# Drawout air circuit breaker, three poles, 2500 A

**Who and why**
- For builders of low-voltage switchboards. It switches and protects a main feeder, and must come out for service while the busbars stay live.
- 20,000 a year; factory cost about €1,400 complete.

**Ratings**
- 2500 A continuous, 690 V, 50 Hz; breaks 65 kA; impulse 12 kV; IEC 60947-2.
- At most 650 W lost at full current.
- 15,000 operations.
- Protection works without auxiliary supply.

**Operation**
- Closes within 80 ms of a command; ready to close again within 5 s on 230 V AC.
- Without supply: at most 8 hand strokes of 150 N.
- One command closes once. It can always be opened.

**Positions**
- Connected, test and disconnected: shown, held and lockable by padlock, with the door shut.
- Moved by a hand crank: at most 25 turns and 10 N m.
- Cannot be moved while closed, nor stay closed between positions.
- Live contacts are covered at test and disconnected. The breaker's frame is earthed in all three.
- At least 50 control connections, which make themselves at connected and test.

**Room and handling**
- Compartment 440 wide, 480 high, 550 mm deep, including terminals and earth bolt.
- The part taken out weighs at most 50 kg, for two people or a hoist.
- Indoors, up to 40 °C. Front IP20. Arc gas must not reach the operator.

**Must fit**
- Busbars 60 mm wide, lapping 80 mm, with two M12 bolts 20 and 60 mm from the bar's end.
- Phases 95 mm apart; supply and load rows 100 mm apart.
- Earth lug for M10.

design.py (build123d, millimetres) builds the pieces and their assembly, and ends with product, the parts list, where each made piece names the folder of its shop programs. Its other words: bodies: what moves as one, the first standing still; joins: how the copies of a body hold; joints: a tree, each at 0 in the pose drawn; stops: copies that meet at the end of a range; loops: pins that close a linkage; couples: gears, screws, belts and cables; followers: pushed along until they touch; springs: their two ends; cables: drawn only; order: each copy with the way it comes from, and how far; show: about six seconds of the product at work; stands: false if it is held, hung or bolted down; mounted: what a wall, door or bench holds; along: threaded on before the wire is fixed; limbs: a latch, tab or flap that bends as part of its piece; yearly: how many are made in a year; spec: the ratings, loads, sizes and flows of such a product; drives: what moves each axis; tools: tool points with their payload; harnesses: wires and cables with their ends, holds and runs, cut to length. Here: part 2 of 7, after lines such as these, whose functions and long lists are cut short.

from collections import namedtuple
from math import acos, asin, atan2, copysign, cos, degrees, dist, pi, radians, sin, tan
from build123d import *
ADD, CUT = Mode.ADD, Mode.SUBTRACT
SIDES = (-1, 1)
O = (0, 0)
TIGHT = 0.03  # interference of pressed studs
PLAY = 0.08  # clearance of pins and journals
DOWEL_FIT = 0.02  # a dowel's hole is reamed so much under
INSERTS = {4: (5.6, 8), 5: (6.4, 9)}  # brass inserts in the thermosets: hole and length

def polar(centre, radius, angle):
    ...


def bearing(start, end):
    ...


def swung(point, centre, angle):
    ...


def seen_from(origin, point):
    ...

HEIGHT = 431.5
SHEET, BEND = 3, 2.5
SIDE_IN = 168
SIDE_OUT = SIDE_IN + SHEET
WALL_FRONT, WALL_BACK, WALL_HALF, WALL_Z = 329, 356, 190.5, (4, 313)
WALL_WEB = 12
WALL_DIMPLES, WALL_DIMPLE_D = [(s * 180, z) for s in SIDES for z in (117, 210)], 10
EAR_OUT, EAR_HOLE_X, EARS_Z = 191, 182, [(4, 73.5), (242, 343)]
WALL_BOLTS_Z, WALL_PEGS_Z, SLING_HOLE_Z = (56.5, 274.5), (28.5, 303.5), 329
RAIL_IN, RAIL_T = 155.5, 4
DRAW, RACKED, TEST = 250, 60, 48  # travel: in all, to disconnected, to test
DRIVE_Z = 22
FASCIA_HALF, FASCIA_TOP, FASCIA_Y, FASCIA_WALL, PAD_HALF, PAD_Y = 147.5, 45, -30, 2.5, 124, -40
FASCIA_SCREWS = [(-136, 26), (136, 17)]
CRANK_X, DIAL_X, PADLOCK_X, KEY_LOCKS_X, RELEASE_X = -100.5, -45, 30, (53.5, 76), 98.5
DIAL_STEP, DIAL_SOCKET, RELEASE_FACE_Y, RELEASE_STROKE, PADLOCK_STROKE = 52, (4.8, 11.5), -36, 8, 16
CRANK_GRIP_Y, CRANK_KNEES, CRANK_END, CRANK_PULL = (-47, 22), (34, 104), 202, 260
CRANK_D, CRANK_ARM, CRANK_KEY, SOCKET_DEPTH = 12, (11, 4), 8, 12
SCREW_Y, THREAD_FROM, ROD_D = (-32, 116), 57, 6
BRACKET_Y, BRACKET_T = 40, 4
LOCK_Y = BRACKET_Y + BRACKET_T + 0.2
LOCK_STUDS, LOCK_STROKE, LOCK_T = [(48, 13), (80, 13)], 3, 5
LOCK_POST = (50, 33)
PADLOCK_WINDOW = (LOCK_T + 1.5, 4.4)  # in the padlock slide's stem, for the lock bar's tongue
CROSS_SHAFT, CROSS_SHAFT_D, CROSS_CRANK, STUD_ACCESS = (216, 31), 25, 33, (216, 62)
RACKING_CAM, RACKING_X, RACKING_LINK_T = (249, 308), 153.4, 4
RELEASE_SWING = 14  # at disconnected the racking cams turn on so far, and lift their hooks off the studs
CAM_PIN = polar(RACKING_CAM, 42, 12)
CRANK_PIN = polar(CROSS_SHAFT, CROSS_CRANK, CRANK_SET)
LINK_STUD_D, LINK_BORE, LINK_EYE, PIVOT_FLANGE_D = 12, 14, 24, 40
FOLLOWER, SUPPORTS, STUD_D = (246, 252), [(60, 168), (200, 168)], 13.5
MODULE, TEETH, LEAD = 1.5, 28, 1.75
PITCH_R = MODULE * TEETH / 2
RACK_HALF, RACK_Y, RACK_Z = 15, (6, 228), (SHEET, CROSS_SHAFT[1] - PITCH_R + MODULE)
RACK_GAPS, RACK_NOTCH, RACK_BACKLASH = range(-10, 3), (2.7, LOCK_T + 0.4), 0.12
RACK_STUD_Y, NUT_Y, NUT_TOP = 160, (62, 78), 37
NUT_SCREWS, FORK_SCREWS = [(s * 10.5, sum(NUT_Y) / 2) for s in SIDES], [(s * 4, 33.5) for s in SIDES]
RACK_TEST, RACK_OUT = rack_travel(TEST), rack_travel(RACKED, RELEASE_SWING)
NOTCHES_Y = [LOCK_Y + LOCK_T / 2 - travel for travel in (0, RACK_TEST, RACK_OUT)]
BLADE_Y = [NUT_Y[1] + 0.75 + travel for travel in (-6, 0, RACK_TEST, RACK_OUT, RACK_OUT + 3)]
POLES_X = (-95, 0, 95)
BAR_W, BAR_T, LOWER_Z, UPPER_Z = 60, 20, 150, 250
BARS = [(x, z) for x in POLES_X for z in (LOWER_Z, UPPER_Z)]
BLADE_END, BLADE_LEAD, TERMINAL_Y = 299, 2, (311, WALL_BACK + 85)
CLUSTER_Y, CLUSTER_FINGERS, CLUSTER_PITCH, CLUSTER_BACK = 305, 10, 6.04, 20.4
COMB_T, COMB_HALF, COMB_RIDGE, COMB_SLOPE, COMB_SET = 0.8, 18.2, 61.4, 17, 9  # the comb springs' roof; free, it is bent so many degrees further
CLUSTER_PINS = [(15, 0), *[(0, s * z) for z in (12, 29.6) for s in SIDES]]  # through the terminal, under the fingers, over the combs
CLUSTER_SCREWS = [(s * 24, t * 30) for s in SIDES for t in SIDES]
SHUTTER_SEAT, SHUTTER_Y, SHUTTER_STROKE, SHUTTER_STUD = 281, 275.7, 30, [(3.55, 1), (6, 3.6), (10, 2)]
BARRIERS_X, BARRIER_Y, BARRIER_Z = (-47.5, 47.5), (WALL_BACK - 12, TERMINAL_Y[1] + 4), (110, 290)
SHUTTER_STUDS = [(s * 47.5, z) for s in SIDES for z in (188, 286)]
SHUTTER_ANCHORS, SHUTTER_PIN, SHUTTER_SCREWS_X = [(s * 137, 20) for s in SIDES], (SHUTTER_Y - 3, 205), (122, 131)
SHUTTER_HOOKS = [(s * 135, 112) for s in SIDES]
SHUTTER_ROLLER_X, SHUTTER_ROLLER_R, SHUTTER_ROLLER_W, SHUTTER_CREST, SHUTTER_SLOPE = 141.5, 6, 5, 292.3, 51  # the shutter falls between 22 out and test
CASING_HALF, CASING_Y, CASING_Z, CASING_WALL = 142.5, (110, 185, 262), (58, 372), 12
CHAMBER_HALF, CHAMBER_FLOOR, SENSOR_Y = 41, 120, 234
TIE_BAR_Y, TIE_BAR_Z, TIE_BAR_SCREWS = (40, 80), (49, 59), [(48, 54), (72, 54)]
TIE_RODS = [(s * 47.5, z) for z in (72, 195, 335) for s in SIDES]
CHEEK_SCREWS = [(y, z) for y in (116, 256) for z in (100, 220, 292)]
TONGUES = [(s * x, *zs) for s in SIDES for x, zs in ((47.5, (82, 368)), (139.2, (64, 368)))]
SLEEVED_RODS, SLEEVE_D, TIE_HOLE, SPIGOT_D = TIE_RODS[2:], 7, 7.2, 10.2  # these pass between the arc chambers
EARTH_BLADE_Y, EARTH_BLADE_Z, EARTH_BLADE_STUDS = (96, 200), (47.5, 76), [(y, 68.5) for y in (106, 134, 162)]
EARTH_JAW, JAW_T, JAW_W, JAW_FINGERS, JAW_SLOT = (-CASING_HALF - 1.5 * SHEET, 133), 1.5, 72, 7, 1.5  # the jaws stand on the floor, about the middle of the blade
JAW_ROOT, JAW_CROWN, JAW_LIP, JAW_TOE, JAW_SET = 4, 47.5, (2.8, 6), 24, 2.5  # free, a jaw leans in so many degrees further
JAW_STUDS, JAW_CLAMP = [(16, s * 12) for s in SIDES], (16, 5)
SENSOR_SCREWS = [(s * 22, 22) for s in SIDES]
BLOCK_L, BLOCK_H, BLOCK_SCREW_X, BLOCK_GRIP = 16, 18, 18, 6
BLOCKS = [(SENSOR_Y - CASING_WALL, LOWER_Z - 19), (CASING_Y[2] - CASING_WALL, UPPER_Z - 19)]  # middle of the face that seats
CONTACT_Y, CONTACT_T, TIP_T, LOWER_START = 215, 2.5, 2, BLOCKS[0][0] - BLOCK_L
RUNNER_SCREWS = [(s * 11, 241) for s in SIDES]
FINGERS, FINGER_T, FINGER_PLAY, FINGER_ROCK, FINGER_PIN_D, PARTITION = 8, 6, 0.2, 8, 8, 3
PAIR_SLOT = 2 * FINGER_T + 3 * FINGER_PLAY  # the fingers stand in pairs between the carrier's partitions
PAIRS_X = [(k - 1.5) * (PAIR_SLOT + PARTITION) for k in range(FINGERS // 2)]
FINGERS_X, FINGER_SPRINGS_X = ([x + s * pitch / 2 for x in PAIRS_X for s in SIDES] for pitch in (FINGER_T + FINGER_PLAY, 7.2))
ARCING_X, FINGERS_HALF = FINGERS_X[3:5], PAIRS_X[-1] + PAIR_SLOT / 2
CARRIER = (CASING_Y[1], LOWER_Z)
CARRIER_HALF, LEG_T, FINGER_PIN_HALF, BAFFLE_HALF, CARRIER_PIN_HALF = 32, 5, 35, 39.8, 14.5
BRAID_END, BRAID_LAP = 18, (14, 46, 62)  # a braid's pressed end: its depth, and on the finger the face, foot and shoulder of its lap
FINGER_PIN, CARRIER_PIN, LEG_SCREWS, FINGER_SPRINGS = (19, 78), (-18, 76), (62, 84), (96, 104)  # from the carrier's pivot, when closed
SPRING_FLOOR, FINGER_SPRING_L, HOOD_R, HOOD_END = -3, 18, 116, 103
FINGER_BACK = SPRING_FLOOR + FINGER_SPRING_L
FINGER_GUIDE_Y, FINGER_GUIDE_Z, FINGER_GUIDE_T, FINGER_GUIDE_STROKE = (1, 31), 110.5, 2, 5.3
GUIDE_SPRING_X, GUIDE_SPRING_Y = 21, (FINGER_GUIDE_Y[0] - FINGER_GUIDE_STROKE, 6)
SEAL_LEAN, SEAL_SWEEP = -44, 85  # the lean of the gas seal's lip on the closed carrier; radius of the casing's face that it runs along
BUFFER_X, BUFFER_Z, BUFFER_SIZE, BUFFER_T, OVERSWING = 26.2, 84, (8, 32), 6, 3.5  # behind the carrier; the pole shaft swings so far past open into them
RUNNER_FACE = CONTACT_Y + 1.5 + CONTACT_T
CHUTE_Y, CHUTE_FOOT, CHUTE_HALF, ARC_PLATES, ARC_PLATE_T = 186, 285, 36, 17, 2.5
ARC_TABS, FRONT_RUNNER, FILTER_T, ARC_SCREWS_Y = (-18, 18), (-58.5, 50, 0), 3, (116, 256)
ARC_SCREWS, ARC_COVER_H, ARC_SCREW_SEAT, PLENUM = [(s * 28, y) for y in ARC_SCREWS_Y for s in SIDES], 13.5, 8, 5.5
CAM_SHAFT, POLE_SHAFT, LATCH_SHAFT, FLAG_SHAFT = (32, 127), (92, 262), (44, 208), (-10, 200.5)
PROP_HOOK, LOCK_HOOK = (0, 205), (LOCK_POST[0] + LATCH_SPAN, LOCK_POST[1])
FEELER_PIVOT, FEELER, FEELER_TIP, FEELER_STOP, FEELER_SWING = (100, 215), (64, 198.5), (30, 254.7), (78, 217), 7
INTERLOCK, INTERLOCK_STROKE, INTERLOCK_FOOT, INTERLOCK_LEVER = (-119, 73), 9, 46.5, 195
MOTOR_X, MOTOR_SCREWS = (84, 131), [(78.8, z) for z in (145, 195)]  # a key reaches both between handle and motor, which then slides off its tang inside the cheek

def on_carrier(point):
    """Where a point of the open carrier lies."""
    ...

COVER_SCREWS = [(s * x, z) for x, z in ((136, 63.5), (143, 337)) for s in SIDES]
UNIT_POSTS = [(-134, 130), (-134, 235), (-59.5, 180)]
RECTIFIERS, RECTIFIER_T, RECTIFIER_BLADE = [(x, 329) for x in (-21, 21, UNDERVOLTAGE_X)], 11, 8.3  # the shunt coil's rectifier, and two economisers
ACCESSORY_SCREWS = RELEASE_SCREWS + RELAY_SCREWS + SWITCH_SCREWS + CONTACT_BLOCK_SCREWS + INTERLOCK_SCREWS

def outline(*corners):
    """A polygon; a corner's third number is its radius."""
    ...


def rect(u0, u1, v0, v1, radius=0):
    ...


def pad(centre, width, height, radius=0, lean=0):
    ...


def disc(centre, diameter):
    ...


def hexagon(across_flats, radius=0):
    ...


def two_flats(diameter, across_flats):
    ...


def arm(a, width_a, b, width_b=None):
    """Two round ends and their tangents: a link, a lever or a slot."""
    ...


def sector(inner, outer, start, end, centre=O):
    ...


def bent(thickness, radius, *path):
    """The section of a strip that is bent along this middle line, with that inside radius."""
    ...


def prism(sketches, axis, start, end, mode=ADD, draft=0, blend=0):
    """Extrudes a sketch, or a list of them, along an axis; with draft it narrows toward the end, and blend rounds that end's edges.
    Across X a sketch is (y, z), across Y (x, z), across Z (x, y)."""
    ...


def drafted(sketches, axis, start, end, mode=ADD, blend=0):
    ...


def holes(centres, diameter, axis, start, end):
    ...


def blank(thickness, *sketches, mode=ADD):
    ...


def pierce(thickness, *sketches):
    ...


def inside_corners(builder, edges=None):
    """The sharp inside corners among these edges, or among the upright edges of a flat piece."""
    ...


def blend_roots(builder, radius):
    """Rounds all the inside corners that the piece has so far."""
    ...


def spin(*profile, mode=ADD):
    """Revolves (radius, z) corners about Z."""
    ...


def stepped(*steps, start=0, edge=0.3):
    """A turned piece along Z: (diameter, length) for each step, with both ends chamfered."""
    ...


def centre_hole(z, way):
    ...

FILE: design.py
def make_rear_wall():
    """Carries the six terminals; barriers in front part the clusters and carry the shutters."""
    web = WALL_FRONT + WALL_WEB
    with BuildPart() as part:
        drafted(rect(-WALL_HALF, WALL_HALF, *WALL_Z, 2), "Y", WALL_FRONT, WALL_BACK)
        bays = ((-168, -145), (-139, -52), (-43, 43), (52, 139), (145, 168))  # ribbed back
        drafted([rect(*xs, *zs, 3) for xs in bays for zs in ((10, 100), (106, 197), (203, 307))], "Y", WALL_BACK, web, CUT)
        drafted([pad(bar, 90, BAR_T + 14) for bar in BARS], "Y", web, WALL_BACK)  # collars carry the terminals through the wall's whole depth
        drafted([rect(s * 172.5, s * 200, 0, HEIGHT) for s in SIDES], "Y", WALL_BACK, web, CUT)
        prism([disc((s * EAR_HOLE_X, z), 7.7) for s in SIDES for z in WALL_PEGS_Z], "Y", WALL_FRONT, WALL_FRONT - 5, draft=3)
        drafted([disc(centre, WALL_DIMPLE_D) for centre in WALL_DIMPLES], "Y", WALL_FRONT, WALL_FRONT + 0.8, CUT)
        studs = SHUTTER_STUDS + SHUTTER_ANCHORS
        drafted([rect(x - 2.5, x + 2.5, foot, 300) for x, foot in (*SHUTTER_ANCHORS, *[(x, 92) for x in BARRIERS_X])], "Y", WALL_FRONT, SHUTTER_SEAT)
        drafted([rect(-137, 137, z - 2.5, z + 2.5) for z in (110, 200, 290)], "Y", WALL_FRONT, SHUTTER_SEAT)
        drafted([disc(centre, 12) for centre in studs], "Y", WALL_FRONT, SHUTTER_SEAT)
        drafted([pad(bar, BAR_W + 0.9, BAR_T + 0.9) for bar in BARS], "Y", WALL_FRONT, WALL_BACK, CUT)
        drafted([rect(x - 1.6, x + 1.6, BARRIER_Z[0] - 0.1, BARRIER_Z[1] + 0.1) for x in BARRIERS_X], "Y", WALL_BACK, BARRIER_Y[0], CUT)
        holes(studs, INSERTS[4][0], "Y", SHUTTER_SEAT, SHUTTER_SEAT + 9)
        holes([(s * EAR_HOLE_X, z) for s in SIDES for z in WALL_BOLTS_Z], 9, "Y", WALL_FRONT, WALL_BACK)
        drafted([disc((x + u, z + v), 5.7) for x, z in BARS for u, v in CLUSTER_SCREWS], "Y", web, WALL_FRONT, CUT)
    return part.part


def make_phase_barrier():
    """Wedged into the rear wall between two phases' terminals."""
    with BuildPart() as part:
        blank(SHEET, outline((BARRIER_Y[0], BARRIER_Z[0]), (BARRIER_Y[1], BARRIER_Z[0], 8), (BARRIER_Y[1], BARRIER_Z[1], 8), (BARRIER_Y[0], BARRIER_Z[1])))
    return part.part


def make_terminal():
    """Its pad is a bar end 60: holes 13.5, 20 from the end and 40 on, with 85 free for the lap of 80. The origin is the cluster's middle."""
    y0, y1 = (y - CLUSTER_Y for y in TERMINAL_Y)
    with BuildPart() as part:
        prism(pad(O, BAR_W, BAR_T), "Y", y0, y1)
        holes([(0, y1 - 20), (0, y1 - 60)], 13.5, "Z", -BAR_T, BAR_T)
        holes(CLUSTER_PINS[:1], 6 - DOWEL_FIT, "X", -BAR_W, BAR_W)
    return part.part


def make_cluster_carrier():
    """A frame round the terminal; its two cheeks carry the pins."""
    back, bridge = WALL_FRONT - CLUSTER_Y, 10
    with BuildPart() as part:
        prism(pad(O, 71, 71, 2), "Y", back, -7, draft=1)
        prism(pad(O, 62.2, 80), "Y", -7, back, CUT, draft=1.3)
        prism([rect(-33, 33, s * 24.5, s * 29.5) for s in SIDES], "Y", back, bridge, draft=1.5)
        prism([disc(screw, 10) for screw in CLUSTER_SCREWS], "Y", back, bridge, draft=1.5)
        holes(CLUSTER_SCREWS, 5, "Y", bridge, back)
        holes(CLUSTER_PINS, 6 - DOWEL_FIT, "X", -40, 40)
    return part.part


def make_cluster_finger():
    """Bridges blade and terminal, and takes the blade on a slope of 12 degrees. Its notch lies loosely over a pin, so that it follows a blade 1 out of line."""
    face, back = BAR_T / 2, CLUSTER_BACK
    half = [(3.2, 15.5, 3), (3.2, face + 1.3), (11, face + 1.3), (13.5, face, 3), (16, face, 3), (22, face + 1.3, 1), (22, back + 2.4, 1), (19, back, 1), (9, back, 3), (3, back + 4, 3)]
    with BuildPart() as part:
        blank(FINGER_T, outline(*half, *[(-c[0], *c[1:]) for c in half[::-1]]))
    return part.part


def make_comb_spring():
    """A roof under a pin, its ridge between the carrier's cheeks, with a tooth over each contact of each finger.
    A tooth is sprung by 1.5 and presses with 29 N. Z = 0 is the fingers' back."""
    eave = COMB_T / 2 * cos(radians(COMB_SLOPE))
    slots_x = [k * CLUSTER_PITCH for k in range(-CLUSTER_FINGERS // 2, CLUSTER_FINGERS // 2 + 1)]
    with BuildPart() as part:
        prism(bent(COMB_T, 4 * COMB_T, (-COMB_HALF, eave), (0, eave + COMB_HALF * tan(radians(COMB_SLOPE))), (COMB_HALF, eave)), "X", -COMB_RIDGE / 2, COMB_RIDGE / 2)
        pierce(10, *[rect(x - 0.6, x + 0.6, s * 4, s * 25) for x in slots_x for s in SIDES])
    return part.part


def make_fixed_shutter():
    with BuildPart() as part:
        blank(2, rect(-141.5, 141.5, 86, 316, 3))
        pierce(2, *[pad(p, BAR_W + 6, BAR_T + 3, 2) for p in BARS], *[disc(p, 4.2) for p in SHUTTER_STUDS])
    return part.part


def make_moving_shutter():
    """Shut, it laps the fixed windows by 7. Its springs hang from two tabs, 27 from the lower blades."""
    half = [(140, 326, 3), (140, 106, 3), (128, 106, 3), (128, 126, 3)]
    with BuildPart() as part:
        blank(SHEET, outline(*half, *[(-c[0], *c[1:]) for c in half[::-1]]))
        pierce(SHEET, *[pad(p, BAR_W + 6, BAR_T + 3, 2) for p in BARS], *[arm((x, z - 0.5), 6.3, (x, z + SHUTTER_STROKE - 0.15)) for x, z in SHUTTER_STUDS])
        holes(SHUTTER_HOOKS, 3, "Z", 0, SHEET)
        with Locations(*[(s * x, SHUTTER_PIN[1]) for s in SIDES for x in SHUTTER_SCREWS_X]):
            Cylinder(1.7, 2 * SHEET, mode=CUT)
            Cone(3.36, 1.7, 1.66, align=(Align.CENTER, Align.CENTER, Align.MIN), mode=CUT)
    return part.part


def make_shutter_stud():
    with BuildPart() as part:
        stepped((4, 8), *SHUTTER_STUD, start=-9)
        prism(pad(O, 12, 1), "Z", 4.6, 6, CUT)
    return part.part


SHUTTER_PIN_SHOULDER = SHUTTER_ROLLER_X - SHUTTER_SCREWS_X[0] - 0.2


def shutter_pin_rounds():
    stepped((8, SHUTTER_PIN_SHOULDER + 4.5), (5 - PLAY, SHUTTER_ROLLER_W + 0.4), (4, 0.75), (5 - PLAY, 1), start=-4.5)


def make_shutter_pin():
    """Carries the roller that rides up the cheek's ramp. Z = 0 is at its inner screw."""
    with BuildPart() as part:
        shutter_pin_rounds()
        prism(rect(3, 5, -5, 5), "Z", -5, SHUTTER_PIN_SHOULDER, CUT)
        holes([(0, x - SHUTTER_SCREWS_X[0]) for x in SHUTTER_SCREWS_X], 3, "X", -5, 5)
    return part.part


def make_shutter_roller():
    return roller(2 * SHUTTER_ROLLER_R, 5, SHUTTER_ROLLER_W)


# ================================================================ fascia, and behind it the racking drive
def make_fascia():
    wall = FASCIA_WALL
    scoops = [(-122, -76.5), (17.5, 43)]
    wells = [*[(disc((x, DRIVE_Z), diameter), disc((x, DRIVE_Z), diameter + 3.2), depth) for x, diameter, depth in ((0, 18, 8), (RELEASE_X, 21, 13))],
             *[(arm((x, DRIVE_Z - 3), 15, (x, DRIVE_Z + 3)), arm((x, DRIVE_Z - 3), 18.2, (x, DRIVE_Z + 3)), 16) for x in KEY_LOCKS_X]]

    def base(inset, *radius):
        x, top = FASCIA_HALF - inset, FASCIA_TOP - inset
        return outline(*[(*corner, *radius) for corner in ((-x, inset), (x, inset), (x, top - 4), (x - 4, top), (4 - x, top), (-x, top - 4))])

    with BuildPart() as part:
        drafted(base(0), "Y", 0, FASCIA_Y)
        fillet(part.faces().sort_by(Axis.Y)[0].edges(), 0.8)
        prism(rect(-PAD_HALF - 0.5, PAD_HALF + 0.5, 3, 41, 1.5), "Y", FASCIA_Y, PAD_Y, draft=3)
        blend_roots(part, 0.8)
        drafted(base(wall, 1.5), "Y", 0, FASCIA_Y + wall, CUT, blend=1)
        with BuildPart(mode=CUT):
            drafted(rect(wall - PAD_HALF, PAD_HALF - wall, 6, 38, 1.5), "Y", FASCIA_Y + wall, PAD_Y + wall, blend=1)
            for x0, x1 in scoops:
                prism(disc((PAD_Y - 32, DRIVE_Z), 72 + 2 * wall), "X", x0 - 2, x1 + 2, CUT)
        for x0, x1 in scoops:
            prism(disc((PAD_Y - 32, DRIVE_Z), 72), "X", x0, x1, CUT)
        drafted(disc((DIAL_X, DRIVE_Z), 27), "Y", PAD_Y + 1, PAD_Y + 7)
        drafted(disc((DIAL_X, DRIVE_Z), 23), "Y", PAD_Y, PAD_Y + 5, CUT)
        drafted(pad((RELEASE_X - 13, DRIVE_Z), 5, 7), "Y", PAD_Y + 1, PAD_Y + 15)
        for well, boss, depth in wells:
            drafted(boss, "Y", PAD_Y + 1, PAD_Y + depth + 2)
            drafted(well, "Y", PAD_Y, PAD_Y + depth, CUT, blend=0.6)
        for s, (x, z), diameter in zip(SIDES, FASCIA_SCREWS, (14, 11.5)):
            drafted([disc((x, z), diameter + 3.2), rect(x, s * (FASCIA_HALF - 1), z - diameter / 2, z + diameter / 2)], "Y", FASCIA_Y + 1, 0)
            drafted(disc((x, z), diameter), "Y", FASCIA_Y, -wall, CUT, blend=0.6)
        holes(FASCIA_SCREWS, 5.5, "Y", -wall, 0)
        for x, diameter in ((CRANK_X, 19.5), (DIAL_X, 12.5), (0, 16.4), (RELEASE_X, 12.5), *[(x, 4) for x in KEY_LOCKS_X]):
            holes([(x, DRIVE_Z)], diameter, "Y", PAD_Y, -15)
        drafted(pad((PADLOCK_X, DRIVE_Z), 5.8, 32), "Y", PAD_Y, FASCIA_Y, CUT)
        locks = (sum(KEY_LOCKS_X) / 2, DRIVE_Z)
        prism(pad(locks, 41.5, 33) - pad(locks, 39.9, 31.4), "Y", PAD_Y, PAD_Y + 0.5, CUT)  # the seam round the key locks' panel
        for k in (-1, 0, 1):  # the dial's marks: connected, test, disconnected
            prism(pad(polar((DIAL_X, DRIVE_Z), 14, 180 + k * DIAL_STEP), 2.6, 2.6, lean=k * DIAL_STEP), "Y", PAD_Y, PAD_Y + 0.4, CUT)
    return part.part


def make_position_dial():
    """Z = 0 is the fascia's face."""
    (seat, hub), web = DIAL_SOCKET, -3.2
    with BuildPart() as part:
        drafted(disc(O, 22.4), "Z", -seat, -1)
        prism(pad(O, 20, 3.8, 1.2, 180 - DIAL_STEP), "Z", -1, 2.5, draft=3)
        drafted(disc(O, 19), "Z", -seat, web, CUT)
        drafted(disc(O, 10.6), "Z", web, -hub)
        chamfer(inside_corners(part, part.edges()), 0.4)
        drafted(Rot(0, 0, -DIAL_STEP) * two_flats(ROD_D, 4.5), "Z", -hub, web, CUT)  # the taper grips the rod
    return part.part


def twisted(section):
    """Runs a sketch along the indicator's blade, which turns by a step from connected to test, and by another to disconnected."""
    for z0, z1, lean, twist in zip(BLADE_Y, BLADE_Y[1:], (-DIAL_STEP, -DIAL_STEP, 0, DIAL_STEP), (0, DIAL_STEP, DIAL_STEP, 0)):
        face = Pos(0, 0, z0) * Rot(0, 0, lean) * section.face()
        add(Solid.extrude_linear_with_rotation(face, (0, 0, z0), (0, 0, z1 - z0), twist) if twist else Solid.extrude(face, (0, 0, z1 - z0)))


def make_indicator_rod():
    """Its twisted blade runs in the fork on the racking nut; a clip in its groove lies behind the drive bracket. Z is the product's y."""
    seat, hub = (PAD_Y + depth for depth in DIAL_SOCKET)
    half = [(4, -1), (6, -0.2), (6, 0.2), (4, 1)]
    with BuildPart() as part:
        spin((0, seat), (ROD_D / 2, seat), (ROD_D / 2, LOCK_Y - 0.05), (2, LOCK_Y), (2, LOCK_Y + 1), (2.75, LOCK_Y + 1.05), (2.75, BLADE_Y[0]), (0, BLADE_Y[0]))
        prism([rect(-4, 4, s * 2.25, s * 4) for s in SIDES], "Z", seat, hub, CUT)
        twisted(outline(*half, *[(-u, -v) for u, v in half]))
    return part.part


def make_indicator_fork():
    with BuildPart() as part:
        blank(1.5, outline((8, NUT_TOP, 1), (DIAL_X - 7, NUT_TOP, 2), (DIAL_X - 7, 14, 2), (DIAL_X + 13, 14, 2), (DIAL_X + 13, 29.5, 2), (8, 29.5, 1)))
        pierce(1.5, rect(DIAL_X - 8, DIAL_X + 7, DRIVE_Z - 1.4, DRIVE_Z + 1.4), *[disc(p, 3.4) for p in FORK_SCREWS])
    return part.part


def make_drive_bracket():
    """Takes the screw's thrust and guides the rods and the lock bar."""
    t, back = BRACKET_T, BRACKET_Y + BRACKET_T
    with BuildPart() as part:
        prism(bent(t, t, (14, SHEET + t / 2), (back - t / 2, SHEET + t / 2), (back - t / 2, 40)), "X", -114, 114)
        prism(rect(-RACK_HALF - 0.2, RACK_HALF + 0.2, 0, RACK_Z[1] + 0.3), "Y", 10, back, CUT)
        prism(pad((PADLOCK_X, DRIVE_Z), 5.4, 10.4), "Y", BRACKET_Y, back, CUT)
        for x, diameter in ((CRANK_X, CRANK_D + 0.4), (DIAL_X, ROD_D + 0.3), (0, 12), (RELEASE_X, 10.3)):
            holes([(x, DRIVE_Z)], diameter, "Y", BRACKET_Y, back)
        holes(LOCK_STUDS, 5, "Y", BRACKET_Y, back)
        holes([LOCK_POST], 3, "Y", BRACKET_Y, back)
    return part.part


def make_lock_keeper():
    """Welded to the floor behind the lock bar's tooth: it takes the rack's thrust to the rear, as the drive bracket does to the front."""
    with BuildPart() as part:
        prism(rect(0, 10, 0, 10), "Y", 0, 30)
    return part.part


def make_interlock_plate():
    """Stands under the interlock rod between connected and test; its notch lets the rod down until the position feeler has tripped the breaker."""
    y, top = INTERLOCK[1], INTERLOCK_FOOT - 1
    with BuildPart() as part:
        blank(BRACKET_T, outline((y - TEST + 8, SHEET), (y + 18, SHEET), (y + 18, top, 3), (y - TEST + 8, top, 1)))
        pierce(BRACKET_T, pad((y, top), 13.5, 2 * INTERLOCK_STROKE + 1, 1))
    return part.part


def make_racking_screw():
    """A socket for the crank, a thrust shoulder, a journal and an M12 thread. Z is the product's y."""
    (front, back), shoulder = SCREW_Y, BRACKET_Y - 0.1
    with BuildPart() as part:
        stepped((16, shoulder - front), (12 - PLAY, LOCK_Y - shoulder), (12, back - LOCK_Y), start=front, edge=1.2)
        prism(hexagon(CRANK_KEY), "Z", front, front + SOCKET_DEPTH, CUT)
        holes([O], CRANK_KEY + 0.2, "Z", front, front + SOCKET_DEPTH + 3)
        holes([(0, LOCK_Y + 5)], 4 - DOWEL_FIT, "X", -8, 8)
        centre_hole(back, -1)
    return part.part


def make_thrust_collar():
    with BuildPart() as part:
        stepped((18, 10))
        pierce(10, disc(O, 12))
        holes([(0, 5)], 4 - DOWEL_FIT, "X", -9, 9)
    return part.part


def make_racking_nut():
    with BuildPart() as part:
        prism(rect(-RACK_HALF, RACK_HALF, RACK_Z[1], NUT_TOP), "Y", *NUT_Y)
        holes([(0, DRIVE_Z)], 12, "Y", *NUT_Y)
        holes(NUT_SCREWS, 5.3, "Z", 0, NUT_TOP)
        holes(FORK_SCREWS, 3, "Y", NUT_Y[1] - 9, NUT_Y[1])
    return part.part


def make_rack():
    """Three notches in its edge take the lock bar; the slot's ends stop it."""
    top, slope, pitch = RACK_Z[1], tan(radians(20)), pi * MODULE
    wide, narrow = pitch / 4 + RACK_BACKLASH / 2 + MODULE * slope, pitch / 4 + RACK_BACKLASH / 2 - 1.25 * MODULE * slope
    with BuildPart() as part:
        prism(rect(-RACK_HALF, RACK_HALF, *RACK_Y), "Z", *RACK_Z)
        gap = outline((-wide, top), (-narrow, top - 2.25 * MODULE), (narrow, top - 2.25 * MODULE), (wide, top))
        prism([Pos(CROSS_SHAFT[0] + k * pitch, 0) * gap for k in RACK_GAPS], "X", -RACK_HALF, RACK_HALF, CUT)
        prism([pad((RACK_HALF, y), 2 * RACK_NOTCH[0], RACK_NOTCH[1]) for y in NOTCHES_Y], "Z", *RACK_Z, CUT)
        prism(arm((0, RACK_STUD_Y - 0.1), 8.2, (0, RACK_STUD_Y - RACK_OUT + 0.1)), "Z", *RACK_Z, CUT)
        holes(NUT_SCREWS, 5, "Z", *RACK_Z)
    return part.part


def make_rack_stud():
    with BuildPart() as part:
        stepped((6 + TIGHT, SHEET), (8, RACK_Z[1] - SHEET + 0.2), (13, 2))
    return part.part


def make_pinion():
    base, root, tip = PITCH_R * cos(radians(20)), PITCH_R - 1.25 * MODULE, PITCH_R + MODULE

    def half_angle(radius):
        pressure = acos(base / radius)
        return degrees((pi * MODULE / 4 - 0.03) / PITCH_R + tan(radians(20)) - radians(20) - tan(pressure) + pressure)

    radii = [base + (tip - base) * k / 4 for k in range(5)]
    with BuildSketch() as tooth:
        with BuildLine():
            Polyline(polar(O, base, -half_angle(base)), O, polar(O, base, half_angle(base)))
            for s in SIDES:
                Spline(*[polar(O, r, s * half_angle(r)) for r in radii])
            CenterArc(O, tip, -half_angle(tip), 2 * half_angle(tip))
        make_face()
    with BuildPart() as part:
        with BuildSketch():
            Circle(root)
            with PolarLocations(0, TEETH):
                add(tooth.sketch)
            Circle(CROSS_SHAFT_D / 2, mode=CUT)
        extrude(amount=20)
    return part.part


def make_cross_shaft():
    with BuildPart() as part:
        stepped((16 - PLAY, 4.7), (CROSS_SHAFT_D, 2 * SIDE_OUT - 9.4), (16 - PLAY, 4.7), start=-SIDE_OUT)
    return part.part


def make_cross_crank():
    with BuildPart() as part:
        blank(5, arm(O, CROSS_SHAFT_D + 12, (0, CROSS_CRANK), LINK_EYE))
        pierce(5, disc(O, CROSS_SHAFT_D), disc((0, CROSS_CRANK), LINK_STUD_D))
    return part.part


def link(length, width, thickness, bore):
    with BuildPart() as part:
        blank(thickness, arm(O, width, (length, 0)))
        pierce(thickness, disc(O, bore), disc((length, 0), bore))
    return part.part


def make_racking_link():
    """Widest in the middle, since a short circuit's thrust on the breaker loads it as a strut."""
    length = dist(CRANK_PIN, CAM_PIN)
    ends = (O, (length, 0))
    with BuildPart() as part:
        blank(RACKING_LINK_T, *[arm(end, LINK_EYE, (length / 2, 0), 32) for end in ends])
        holes(ends, LINK_BORE, "Z", 0, RACKING_LINK_T)
    return part.part


def make_racking_cam():
    """Its short prong pushes the breaker's stud out, and ends in a dwell at disconnected, against which the stud is pushed back by hand.
    The long prong then comes down in front of the stud, with the flat of its flank, and draws it in."""
    way, pin = bearing(RACKING_CAM, FOLLOWER), seen_from(RACKING_CAM, CAM_PIN)
    reach = dist(RACKING_CAM, (FOLLOWER[0] - RACKED, FOLLOWER[1]))
    dwell, heel, hook = reach - STUD_D / 2, way + RELEASE_SWING + 6, reach + 6

    def along(radius, across, *corner):
        return *swung((radius, across), O, way), *corner

    with BuildPart() as part:
        blank(5, arm(O, 34, pin, LINK_EYE), sector(20, dwell, way, heel),
              outline(along(0, -16), along(hook - 12, -19, 10), along(hook, -12, 3), along(hook, -5), along(60, 0), polar(O, dwell, heel), pin))
        pierce(5, arm(along(54, 0), STUD_D + 0.8, along(110, 0)), disc(O, 14), disc(pin, LINK_STUD_D))
        fillet(part.edges().filter_by(Axis.Z).sort_by_distance((*along(dwell, STUD_D / 2), 2.5))[0], 4)
    return part.part


def make_cam_pivot():
    """Its wide flange spreads a short circuit's thrust into the side plate, and keeps the cam from tilting."""
    with BuildPart() as part:
        stepped((PIVOT_FLANGE_D, SIDE_IN - RACKING_X - 5.2), (14 - PLAY, 5.4), (12, 1.35), (14 - PLAY, 1.8))
        pierce(20, disc(O, 8))
    return part.part


def make_link_stud():
    with BuildPart() as part:
        stepped((LINK_STUD_D + TIGHT, 5), (LINK_BORE - 2 * PLAY, RACKING_LINK_T + 0.5), (LINK_BORE + 3, 1.5), start=-5)
    return part.part


def make_lock_bar():
    """Its tooth stands in a notch of the rack, between drive bracket and keeper, until the release button's cone draws it out.
    Its tongue must then enter the window of the padlock slide."""
    hook, edge, tongue = LOCK_HOOK[0] - 5, PADLOCK_X - 3 - LOCK_STROKE, PADLOCK_WINDOW[1] / 2 - 0.5
    with BuildPart() as part:
        blank(LOCK_T, outline((RACK_HALF - 2.5, 4), (112, 4, 2), (112, 38, 2), (hook, 38, 1), (hook, 26, 2), (43, 26, 2), (43, 37, 2), (18.5, 37, 2), (18.5, 11.5, 1), (RACK_HALF - 2.5, 11.5)))
        pierce(LOCK_T, *[arm((x - LOCK_STROKE, z), 6.1, (x - 0.1, z)) for x, z in LOCK_STUDS], disc(LOCK_HOOK, 3))
        pierce(LOCK_T, rect(RELEASE_X - 9, RELEASE_X + 2, DRIVE_Z - 5.3, DRIVE_Z + 5.3))
        pierce(LOCK_T, rect(edge, PADLOCK_X + 3.5, DRIVE_Z - 5.3, DRIVE_Z + 5.3), rect(PADLOCK_X - 1.75, PADLOCK_X + 3.5, DRIVE_Z - 9.5, DRIVE_Z + 9.5))
        blank(LOCK_T, rect(edge, PADLOCK_X - 2.8, DRIVE_Z - tongue, DRIVE_Z + tongue))
    return part.part


def make_release_button():
    """Moulded over its rod. Z is the product's y."""
    with BuildPart() as part:
        spin((0, RELEASE_FACE_Y), (6, RELEASE_FACE_Y + 0.2, 1), (6, -RELEASE_STROKE), (0, -RELEASE_STROKE))
        add(make_release_rod(), mode=CUT)
    return part.part


def make_release_rod():
    """Its cone shifts the lock bar; a clip in its groove lies behind the apron."""
    with BuildPart() as part:
        stepped((7, -RELEASE_STROKE - RELEASE_FACE_Y - 3), (10, RELEASE_STROKE + SHEET), (8, 1.05), (4, LOCK_Y + 1), start=RELEASE_FACE_Y + 3)
        spin((0, SHEET + 1.05), (5, SHEET + 1.05), (5, LOCK_Y - RELEASE_STROKE - 0.4), (2, LOCK_Y - 0.2), (0, LOCK_Y - 0.2))
    return part.part


PADLOCK_PIN_Y = BRACKET_Y + BRACKET_T + 1.5 + PADLOCK_STROKE


def make_padlock_slide():
    """Pulled out to its cross pin, it bares its eye. Its stem blocks the lock bar from 1 out onward, and the thinnest shackle keeps it 5 out."""
    half = [(PAD_Y - 0.5, 15.5, 2), (0, 15.5), (0, 5), (PADLOCK_PIN_Y + 5, 5, 2)]
    with BuildPart() as part:
        blank(5, outline((PAD_Y - 3, 0, 60), *half, *[(c[0], -c[1], *c[2:]) for c in half[::-1]]))
        pierce(5, arm((PAD_Y + 10, -5), 8, (PAD_Y + 10, 5)), pad((LOCK_Y + LOCK_T / 2, 0), *PADLOCK_WINDOW, 1.6))
        holes([(PADLOCK_PIN_Y, 2.5)], 3 - DOWEL_FIT, "Y", -5, 5)
    return part.part


def make_crank_grip():
    """The folding crank is stowed straight, with only its grip showing. Z is the product's y."""
    front, back = CRANK_GRIP_Y
    with BuildPart() as part:
        spin((0, front), (9.5, front + 0.2, 1.5), (9.5, 0), (8.5, 0), (8.5, back - 0.2, 1), (0, back))
        add(make_crank_stem(), mode=CUT)
    return part.part


FORK_SLOT, FORK_FLOOR = CRANK_ARM[1] + 0.6, CRANK_ARM[0] / 2 + 0.1  # the floor, so far from the pin, stops the arm square


def make_crank_arm():
    width, thickness = CRANK_ARM
    return link(CRANK_KNEES[1] - CRANK_KNEES[0], width, thickness, 4.1)


def crank_fork(knee, way):
    prism(pad(O, FORK_SLOT, CRANK_D + 2), "Z", knee - way * FORK_FLOOR, knee + way * CRANK_D, CUT)
    holes([(0, knee)], 4 - DOWEL_FIT, "X", -CRANK_D, CRANK_D)


def make_crank_stem():
    """Knurled where the grip is moulded over it."""
    start = CRANK_GRIP_Y[0] + 3.5
    with BuildPart() as part:
        stepped((CRANK_D, CRANK_KNEES[0] + 5.5 - start), start=start)
        crank_fork(CRANK_KNEES[0], 1)
    return part.part


def make_crank_shaft():
    start, shoulder = CRANK_KNEES[1] - 5.5, CRANK_END - SOCKET_DEPTH
    with BuildPart() as part:
        stepped((CRANK_D, shoulder - start), (9.5, SOCKET_DEPTH), start=start, edge=0.8)
        prism(disc(O, CRANK_D + 2) - hexagon(CRANK_KEY - 0.1), "Z", shoulder, CRANK_END, CUT)
        crank_fork(CRANK_KNEES[1], -1)
    return part.part


# ================================================================ casings and poles
def chamber(x):
    """A pole's chamber across Y, with the ribs that hold the carrier's pivots and the ledges under the arc chute."""
    rib = [(CHAMBER_HALF, LOWER_Z - 10), (37.5, LOWER_Z - 9), (37.5, LOWER_Z + 9), (CHAMBER_HALF, LOWER_Z + 10)]
    half = [(CHAMBER_HALF, CHAMBER_FLOOR), *rib, (CHAMBER_HALF, CHUTE_FOOT - 7), (36, CHUTE_FOOT - 6), (36, CHUTE_FOOT - 0.65), (CHAMBER_HALF, CHUTE_FOOT - 0.65), (CHAMBER_HALF, 380)]
    return outline(*[(x + u, z) for u, z in half], *[(x - u, z) for u, z in half[::-1]])


def tunnel(x):
    """The open way under a pole, for the closing spring and the sensors' wires."""
    return rect(x - CHAMBER_HALF + 8 * (x < 0), x + CHAMBER_HALF - 8 * (x > 0), 50, CHAMBER_FLOOR - 10)


def casing_features(face):
    """What both casings have: tunnels under the poles, cored partitions, half of each pivot pocket, and holes for tie rods and inserts."""
    split, foot = CASING_Y[1], CASING_Z[0]
    prism(outline((split, foot), (face, foot + 0.8), (face, foot - 1), (split, foot - 1)), "X", -CASING_HALF, CASING_HALF, CUT)
    drafted([tunnel(x) for x in POLES_X], "Y", split, face, CUT)
    drafted([arm((x, z0), 7.5, (x, z1)) for x in BARRIERS_X for z0, z1 in ((100, 179), (210, 297))], "Y", face, split + (face - split) / 7.5, CUT)
    for x in POLES_X:
        holes([CARRIER], 12, "X", x - CHAMBER_HALF, x + CHAMBER_HALF)
    holes([(x + u, y) for x in POLES_X for u, y in ARC_SCREWS], INSERTS[5][0], "Z", CASING_Z[1] - 10, CASING_Z[1])
    holes(TIE_RODS, TIE_HOLE, "Y", CASING_Y[0], CASING_Y[2])
    for s in SIDES:
        holes(CHEEK_SCREWS, INSERTS[5][0], "X", s * CASING_HALF, s * (CASING_HALF - 10))

def make_front_casing():
    """A ledge in each chamber reaches over the carrier's hood, and keeps the arc's gas from the link's window; two posts under it carry the opening buffers."""
    front, split, _ = CASING_Y
    with BuildPart() as part:
        prism(rect(-CASING_HALF, CASING_HALF, *CASING_Z), "Y", front, split)  # side cores form the flat top and sides
        drafted([disc(screw, 13) for screw in COVER_SCREWS[2:]], "Y", front + 16, front)
        drafted([chamber(x) for x in POLES_X], "Y", split, front + CASING_WALL, CUT)
        drafted([pad((x, 238), 33, 64, 3) if x else pad((x, 232), 42, 76, 3) for x in POLES_X], "Y", front, front + CASING_WALL, CUT)  # the toggle folds into the middle window
        tip, under = polar(CARRIER, HOOD_R + 1.5, HOOD_END)
        drafted([rect(x - CHAMBER_HALF - 1, x + CHAMBER_HALF + 1, under - 0.4, under + 6.5) for x in POLES_X], "Y", front + CASING_WALL, tip)
        with BuildPart():
            low, high, below, above = (on_carrier((-7 - BUFFER_T, BUFFER_Z + s * reach)) for reach in (BUFFER_SIZE[1] / 2 + 1, 40) for s in SIDES)
            drafted([rect(x + s * BUFFER_X - 4.8, x + s * BUFFER_X + 4.8, low[1], high[1]) for x in POLES_X for s in SIDES], "Y", front + CASING_WALL, low[0])
            prism(outline(below, above, (below[0], above[1])), "X", -CASING_HALF, CASING_HALF, CUT)
        casing_features(front)
        prism([*[arm((x, z0), 2.8, (x, z1)) for x, z0, z1 in TONGUES], *[disc(rod, SPIGOT_D + 0.3) for rod in SLEEVED_RODS]], "Y", split, split - 3.3, CUT, draft=2)
        holes(COVER_SCREWS + UNIT_POSTS + MOTOR_SCREWS, INSERTS[5][0], "Y", front, front + 9.5)
        holes(ACCESSORY_SCREWS + RECTIFIERS, INSERTS[4][0], "Y", front, front + 9)
    return part.part


def make_rear_casing():
    """Its tongues run unbroken between the poles, and round the tie rods as spigots. The gas seal's lip runs along a hollow ledge in each chamber."""
    _, split, back = CASING_Y
    with BuildPart() as part:
        prism(rect(-CASING_HALF, CASING_HALF, *CASING_Z), "Y", split, back)
        drafted([chamber(x) for x in POLES_X], "Y", split, back - CASING_WALL, CUT)
        drafted([pad((x, LOWER_Z + 2), 2 * CHAMBER_HALF + 2, 74) for x in POLES_X], "Y", back, SENSOR_Y - CASING_WALL)
        under = BLOCKS[1][1] - BLOCK_H / 2 - 0.3
        ledge = outline((225, under - 0.4), (251, under), (251, 195), (225, 195)) - disc(CARRIER, 2 * SEAL_SWEEP)
        for x in POLES_X:
            prism(ledge, "X", x - CHAMBER_HALF, x + CHAMBER_HALF)
            drafted(pad((x, 213), 2 * CHAMBER_HALF - 1, 12, 2), "Y", back, back - 6, CUT)
        drafted([pad((x, LOWER_Z), 2 * CHAMBER_HALF, 60, 3) for x in POLES_X], "Y", back, SENSOR_Y, CUT)
        for z, (seat, screw_z) in zip((LOWER_Z, UPPER_Z), BLOCKS):
            screws = [(x + s * BLOCK_SCREW_X, screw_z) for x in POLES_X for s in SIDES]
            drafted([pad((x, z), BAR_W + 0.6, BAR_T + 0.6) for x in POLES_X], "Y", seat, seat + CASING_WALL, CUT)
            holes(screws, 6.6, "Y", seat, back)
            drafted([disc(screw, 12.6) for screw in screws], "Y", seat + CASING_WALL, seat + BLOCK_GRIP, CUT)
        holes([(x + u, LOWER_Z + v) for x in POLES_X for u, v in SENSOR_SCREWS], INSERTS[4][0], "Y", SENSOR_Y - 9, SENSOR_Y)
        prism([*[arm((x, z0), 2.5, (x, z1)) for x, z0, z1 in TONGUES], *[disc(rod, SPIGOT_D) for rod in SLEEVED_RODS]], "Y", split, split - 3, draft=2)
        casing_features(back)
    return part.part


def make_tie_rod_sleeve():
    """Insulates an earthed tie rod where it crosses the casings' joint."""
    return ring(SLEEVE_D, 6, CASING_Y[2] - CASING_Y[0] - 0.5)


def make_cheek():
    """The breaker's steel side. Its tail is the ramp that lifts the shutter. The screws' holes are wide, so that its bush finds the pole shaft before they are tightened."""
    back, dwell, fall = CASING_Y[2], SHUTTER_PIN[1] - SHUTTER_ROLLER_R, SHUTTER_STROKE + 1
    toe = SHUTTER_CREST + fall / tan(radians(SHUTTER_SLOPE))
    with BuildPart() as part:
        blank(SHEET, outline((21, 47.5, 4), (82, 47.5, 4), (94, 60, 4), (back, 60, 4), (back, 162, 4), (toe, 162, 2), (toe, dwell - fall, 2), (SHUTTER_CREST, dwell, 2), (back, dwell, 3),
                             (back, 302, 4), (70, 302, 10), (21, 230, 10)))
        pierce(SHEET, disc(POLE_SHAFT, 20), *[disc(p, 6.2) for p in CHEEK_SCREWS + TIE_BAR_SCREWS], *[disc(p, 10) for p in (FOLLOWER, *SUPPORTS)])
        holes(EARTH_BLADE_STUDS, 6, "Z", 0, SHEET)
        holes([FEELER_PIVOT, FEELER_STOP], 5, "Z", 0, SHEET)
    return part.part


def make_lifting_grip():
    """Welded to a cheek and joggled off it: a slot for a hand, with a notch for a hoist's hook. Z = 0 is the cheek's face."""
    low, high = SHEET / 2, 14.5
    with BuildPart() as part:
        prism(bent(SHEET, BEND, (-66, low), (-46, low), (-26, high), (29, high)), "X", -52, 52)
        blank(20, rect(-52, 52, -66, 29, 8), mode=Mode.INTERSECT)
        pierce(20, pad(O, 86, 26, 8), disc((0, 10), 16))
    return part.part


def make_tie_bar():
    """Joins the cheeks' front ends and carries the mechanism."""
    with BuildPart() as part:
        prism(rect(*TIE_BAR_Y, *TIE_BAR_Z), "X", -CASING_HALF, CASING_HALF)
        for s in SIDES:
            holes(TIE_BAR_SCREWS, 5, "X", s * CASING_HALF, s * (CASING_HALF - 13))
        holes([INTERLOCK], 6.2, "Z", *TIE_BAR_Z)
    return part.part


def make_cheek_stud():
    with BuildPart() as part:
        stepped((9.9, SHEET), (STUD_D, RAIL_IN + RAIL_T - CASING_HALF - SHEET), edge=0.5)
    return part.part


SUPPORT_GROOVE, SUPPORT_FLANGE_D = (RAIL_IN - CASING_HALF - 0.3, RAIL_IN + RAIL_T - CASING_HALF + 0.3), 20


def make_support_stud():
    """Its groove sits over the rail, 0.3 clear on each side, so the breaker can't slide off sideways, nor the rails spread; the flanges' cones lead it on."""
    inner, outer = SUPPORT_GROOVE
    neck, flange, end = STUD_D / 2, SUPPORT_FLANGE_D / 2, outer + 3
    with BuildPart() as part:
        spin((0, 0), (4.45, 0), (4.95, 0.5), (4.95, SHEET), (flange, SHEET), (flange, inner - 1), (flange - 1, inner), (neck, inner),
             (neck, outer), (flange - 1, outer), (flange, outer + 1), (flange, end - 0.3), (flange - 0.3, end), (0, end))
    return part.part


def make_earth_blade():
    """Hangs from the left cheek. Its sloping end runs down between the earth jaws' lips 100 out, long before any other contact is made."""
    (front, back), (foot, top) = EARTH_BLADE_Y, EARTH_BLADE_Z
    with BuildPart() as part:
        blank(SHEET, outline((front, foot, 2), (back - 15, foot, 10), (back, foot + 10, 2), (back, top, 2), (front, top, 2)))
        holes(EARTH_BLADE_STUDS, 6.4, "Z", 0, SHEET)
    return part.part


def earth_jaw(side):
    """Two combs grip the earth blade with 14 fingers of 189 mm2 in all, for 39 kA over 0.4 s. Each finger presses with 23 N, against 10 N of repulsion at 82 kA peak,
    and the two jaws' currents draw them together. Z = 0 is the floor; the inner jaw's foot lies on the outer one's."""
    t, crown, pitch = JAW_T, (SHEET + JAW_T) / 2 - 0.06, (JAW_W + JAW_SLOT) / JAW_FINGERS
    foot = t + side * t / 2
    with BuildPart() as part:
        prism(bent(t, 2 * t, (JAW_TOE, foot), (side * JAW_ROOT, foot), (side * crown, JAW_CROWN), (side * (crown + JAW_LIP[0]), JAW_CROWN + JAW_LIP[1])), "Y", -JAW_W / 2, JAW_W / 2)
        prism([pad((0, (k - JAW_FINGERS / 2) * pitch), 16, JAW_SLOT) for k in range(1, JAW_FINGERS)], "Z", 10, 60, CUT)
        holes(JAW_STUDS, 7, "Z", 0, 2 * t)
    return part.part


def make_outer_earth_jaw():
    return earth_jaw(-1)


def make_inner_earth_jaw():
    return earth_jaw(1)


def make_earth_clamp():
    """Presses the jaws' feet on the plated floor, beside the earth bolt."""
    width, thickness = JAW_CLAMP
    with BuildPart() as part:
        blank(thickness, pad((JAW_STUDS[0][0], 0), width, JAW_W, 2))
        holes(JAW_STUDS, 6.4, "Z", 0, thickness)
    return part.part


def conductor_bar(start):
    """A bar whose rear end is a blade with a lead-in for the cluster."""
    half, lead = BAR_T / 2, BLADE_END - BLADE_LEAD / tan(radians(30))
    prism(outline((start, -half), (lead, -half), (BLADE_END, BLADE_LEAD - half), (BLADE_END, half - BLADE_LEAD), (lead, half), (start, half)), "X", -BAR_W / 2, BAR_W / 2)


def make_upper_conductor():
    with BuildPart() as part:
        conductor_bar(CONTACT_Y + CONTACT_T)
        holes(RUNNER_SCREWS, 5, "Z", -2, BAR_T / 2)
    return part.part


def make_lower_conductor():
    with BuildPart() as part:
        conductor_bar(LOWER_START)
    return part.part


def make_conductor_block():
    """Brazed under a conductor, it takes the screws from the rear casing."""
    with BuildPart() as part:
        prism(pad(O, BAR_W - 4, BLOCK_H), "Y", -BLOCK_L, 0)
        holes([(s * BLOCK_SCREW_X, 0) for s in SIDES], 6, "Y", -BLOCK_L, 0)
    return part.part


def make_fixed_contact():
    with BuildPart() as part:
        blank(CONTACT_T, pad(O, 2 * FINGERS_HALF, 14, 0.5))
    return part.part


def make_arcing_block():
    with BuildPart() as part:
        blank(CONTACT_T, pad(O, 24, 12, 0.5))
    return part.part


def make_arc_runner():
    foot, face = (BAR_T + SHEET) / 2, RUNNER_FACE + SHEET / 2
    with BuildPart() as part:
        prism(bent(SHEET, BEND, (248, foot), (face, foot), (face, 31), (face + 13, 44)), "X", -25, 25)
        holes(RUNNER_SCREWS, 5.5, "Z", 0, 15)
    return part.part


def released(y, z):
    """A point of the carrier, as the finger that lies on its ledge sees it."""
    return swung(seen_from(FINGER_PIN, (y, z)), O, FINGER_ROCK)


FINGER_FACE = CONTACT_Y - CARRIER[0] - FINGER_PIN[0]
TIP_HEIGHT = UPPER_Z - CARRIER[1] - FINGER_PIN[1]
FINGER_TOE = (FINGER_FACE - 1, 45.5)


def make_contact_finger():
    """A toe above the main contact, seats for two springs on its back, and a stepped tail on which the braid laps by 16. The pin lies 22 under the contact
    and 32 over the tail's end, so a short circuit's force on tail and braid presses the contact on."""
    seat, back, (toe, _), (lap, foot, shoulder) = FINGER_FACE - TIP_T, FINGER_BACK, FINGER_TOE, BRAID_LAP
    tail = [(7, foot), (lap, foot), (lap, shoulder), (28, shoulder)]
    with BuildPart() as part:
        blank(FINGER_T, outline(*[released(*p) for p in tail], (11, -2, 8), (seat, 12, 8), (seat, 36, 3), (toe, 42, 3), (toe, 51, 3), (*released(back + 3, 127), 5),
                                (*released(back, 110), 5), (*released(back, 91), 5), (*released(7.8, 81), 8), released(7, 66)))
        pierce(FINGER_T, disc(O, FINGER_PIN_D + 0.2))
    return part.part


def make_finger_tip():
    with BuildPart() as part:
        blank(TIP_T, pad(O, 9, FINGER_T - 0.4, 0.5))
    return part.part


def make_arcing_tip():
    """On the toes of the two middle fingers: it lands before the main tips and parts after them."""
    with BuildPart() as part:
        blank(TIP_T, pad(O, 6, FINGER_T - 0.4, 0.5))
    return part.part


def make_contact_carrier():
    """The origin is its pivot, with Z up along the legs. Its hood is an arc about the pivot;
    two baffles carry the hood out to the chamber's walls and down to the gas seal. Two cheeks and three partitions bear the fingers' pin every 15.6:
    a fault's 8 kN at 143 kA bends it with 65 MPa and presses them with 100."""
    inner, top, rear, lugs = FINGERS_HALF, 110, FINGER_PIN[0] + 10.5, CARRIER_PIN_HALF
    mouth = PAIR_SLOT / 2 + 0.2
    with BuildPart() as part:
        prism(outline((-7, 55.3), (7, 55.5), (7, top), (-7, top)), "X", -CARRIER_HALF, CARRIER_HALF)
        prism(outline((7, 62), (rear, 70, 6), (rear, 88.5), (7, top)), "X", -CARRIER_HALF, CARRIER_HALF)
        drafted([rect(x - mouth, x + mouth, 50, top) for x in PAIRS_X], "Y", rear, 7, CUT)
        with BuildPart():
            prism(outline((-7, 57), (CARRIER_PIN[0] - 10, CARRIER_PIN[1] - 8, 7), (CARRIER_PIN[0] - 10, CARRIER_PIN[1] + 8, 7), (-7, 104)), "X", -lugs - 0.5, lugs + 0.5)
            drafted(rect(-lugs, lugs, 50, top), "Y", -7, -30, Mode.INTERSECT)
            drafted(rect(-8.5, 8.5, 50, top), "Y", -30, -7, CUT)
        nose = polar(O, HOOD_R, HOOD_END)[0]
        prism(disc(O, 2 * HOOD_R) & outline((nose, top - 0.2), (7, top - 0.7), (7, HOOD_R + 1), (nose, HOOD_R + 1)), "X", -CARRIER_HALF, CARRIER_HALF)
        prism(outline((-8, HOOD_R - 0.2), (8, HOOD_R - 0.5), (8, HOOD_R + 1), (-8, HOOD_R + 1)), "X", -CARRIER_HALF, CARRIER_HALF, CUT)
        baffle = outline((nose, top), (3, top - 0.4), (rear - 1.5, 85.5), (rear, 85.5), (rear, 88.3), (6.9, top - 0.1), (6.9, HOOD_R - 0.7), (-8, HOOD_R - 0.5, 60), (nose, 112.8))
        for s in SIDES:
            drafted(baffle, "X", s * CARRIER_HALF, s * BAFFLE_HALF)
        holes([FINGER_PIN], FINGER_PIN_D - DOWEL_FIT, "X", -CARRIER_HALF, CARRIER_HALF)
        holes([CARRIER_PIN], 8, "X", -CARRIER_HALF, CARRIER_HALF)
        drafted([disc((x, z), 5.3) for x in FINGER_SPRINGS_X for z in FINGER_SPRINGS], "Y", 7, SPRING_FLOOR, CUT)
        drafted(rect(-inner - 0.3, inner + 0.3, FINGER_GUIDE_Z - 0.2, FINGER_GUIDE_Z + FINGER_GUIDE_T + 0.2), "Y", 7, FINGER_GUIDE_Y[0] - FINGER_GUIDE_STROKE, CUT)
        for s in SIDES:
            holes([(0, z) for z in LEG_SCREWS], INSERTS[5][0], "X", s * CARRIER_HALF, s * (CARRIER_HALF - 11.5))
    return part.part


def make_finger_guide():
    """Sprung against the fingers' backs from the carrier's pocket, it parts their pairs and keeps the arc's gas from their springs."""
    (front, back), tongue, slot = FINGER_GUIDE_Y, FINGERS_HALF, PAIR_SLOT
    half = [(tongue, front, 1), (tongue, FINGER_BACK - 2, 0.5), (CARRIER_HALF, FINGER_BACK - 2, 1), (CARRIER_HALF, back, 2)]
    with BuildPart() as part:
        blank(FINGER_GUIDE_T, outline(*half, *[(-c[0], *c[1:]) for c in half[::-1]]))
        pierce(FINGER_GUIDE_T, *[rect(x - slot / 2, x + slot / 2, FINGER_BACK, back) for x in PAIRS_X])
        pierce(FINGER_GUIDE_T, *[rect(s * GUIDE_SPRING_X - 1.2, s * GUIDE_SPRING_X + 1.2, front, GUIDE_SPRING_Y[1]) for s in SIDES])
    return part.part


def on_seal(*corners):
    """Corners on the carrier, as the gas seal sees them: from the fingers' pin, with its lip along Y."""
    return [(*swung(seen_from(FINGER_PIN, c[:2]), O, -SEAL_LEAN), *c[2:]) for c in corners]


SEAL_WALL = [(30.6, 85.4), (31.2, 76), (33, 68)]  # the face toward the fingers
SEAL_EAR = [(20, 66.6), (34, 68)]  # an ear's lower edge


def make_gas_seal():
    """Its ears sit on the ends of the fingers' pin; its lip runs under the upper conductor's block, so that gas goes up into the chute."""
    top, waist, foot = SEAL_WALL
    with BuildPart() as part:
        prism(outline(*on_seal(top, (*waist, 8), foot, (35.6, 65.8), (33.2, 76.3, 6), (33, 79.7, 1), (61.7, 52.7), (62.7, 53.7))), "X", -BAFFLE_HALF, BAFFLE_HALF)
        for s in SIDES:
            with BuildPart():
                prism(outline(*on_seal((31.5, 84), (11.8, 85.3, 3), (11.8, 74.8, 3), *SEAL_EAR, (32.2, 76))), "X", s * CARRIER_HALF, s * BAFFLE_HALF)
                drafted(rect(s * (CARRIER_HALF + 0.1), s * (FINGER_PIN_HALF + 0.3), -20, 20), "Y", 23, -12, Mode.INTERSECT)
        half = [(BAFFLE_HALF - 0.25, -12), (BAFFLE_HALF, 12), (BAFFLE_HALF - 0.4, 49)]
        prism(outline(*half, *[(-x, y) for x, y in half[::-1]]), "Z", -20, 20, Mode.INTERSECT)
        holes([O], FINGER_PIN_D - DOWEL_FIT, "X", -BAFFLE_HALF, BAFFLE_HALF)
    return part.part


def tabbed_edge(staked):
    """The right edge of a chute's plate, upward. Its tabs are blanked straight, and staked over the wall."""
    wall = CHUTE_HALF + SHEET
    tab = [(CHUTE_HALF, 5), *([(wall, 5), (wall, 6.8), (wall + 1.2, 6)] if staked else [(wall + 1.55, 5)])]
    return [corner for z in ARC_TABS for corner in (*[(u, z - v) for u, v in tab], *[(u, z + v) for u, v in tab[::-1]])]
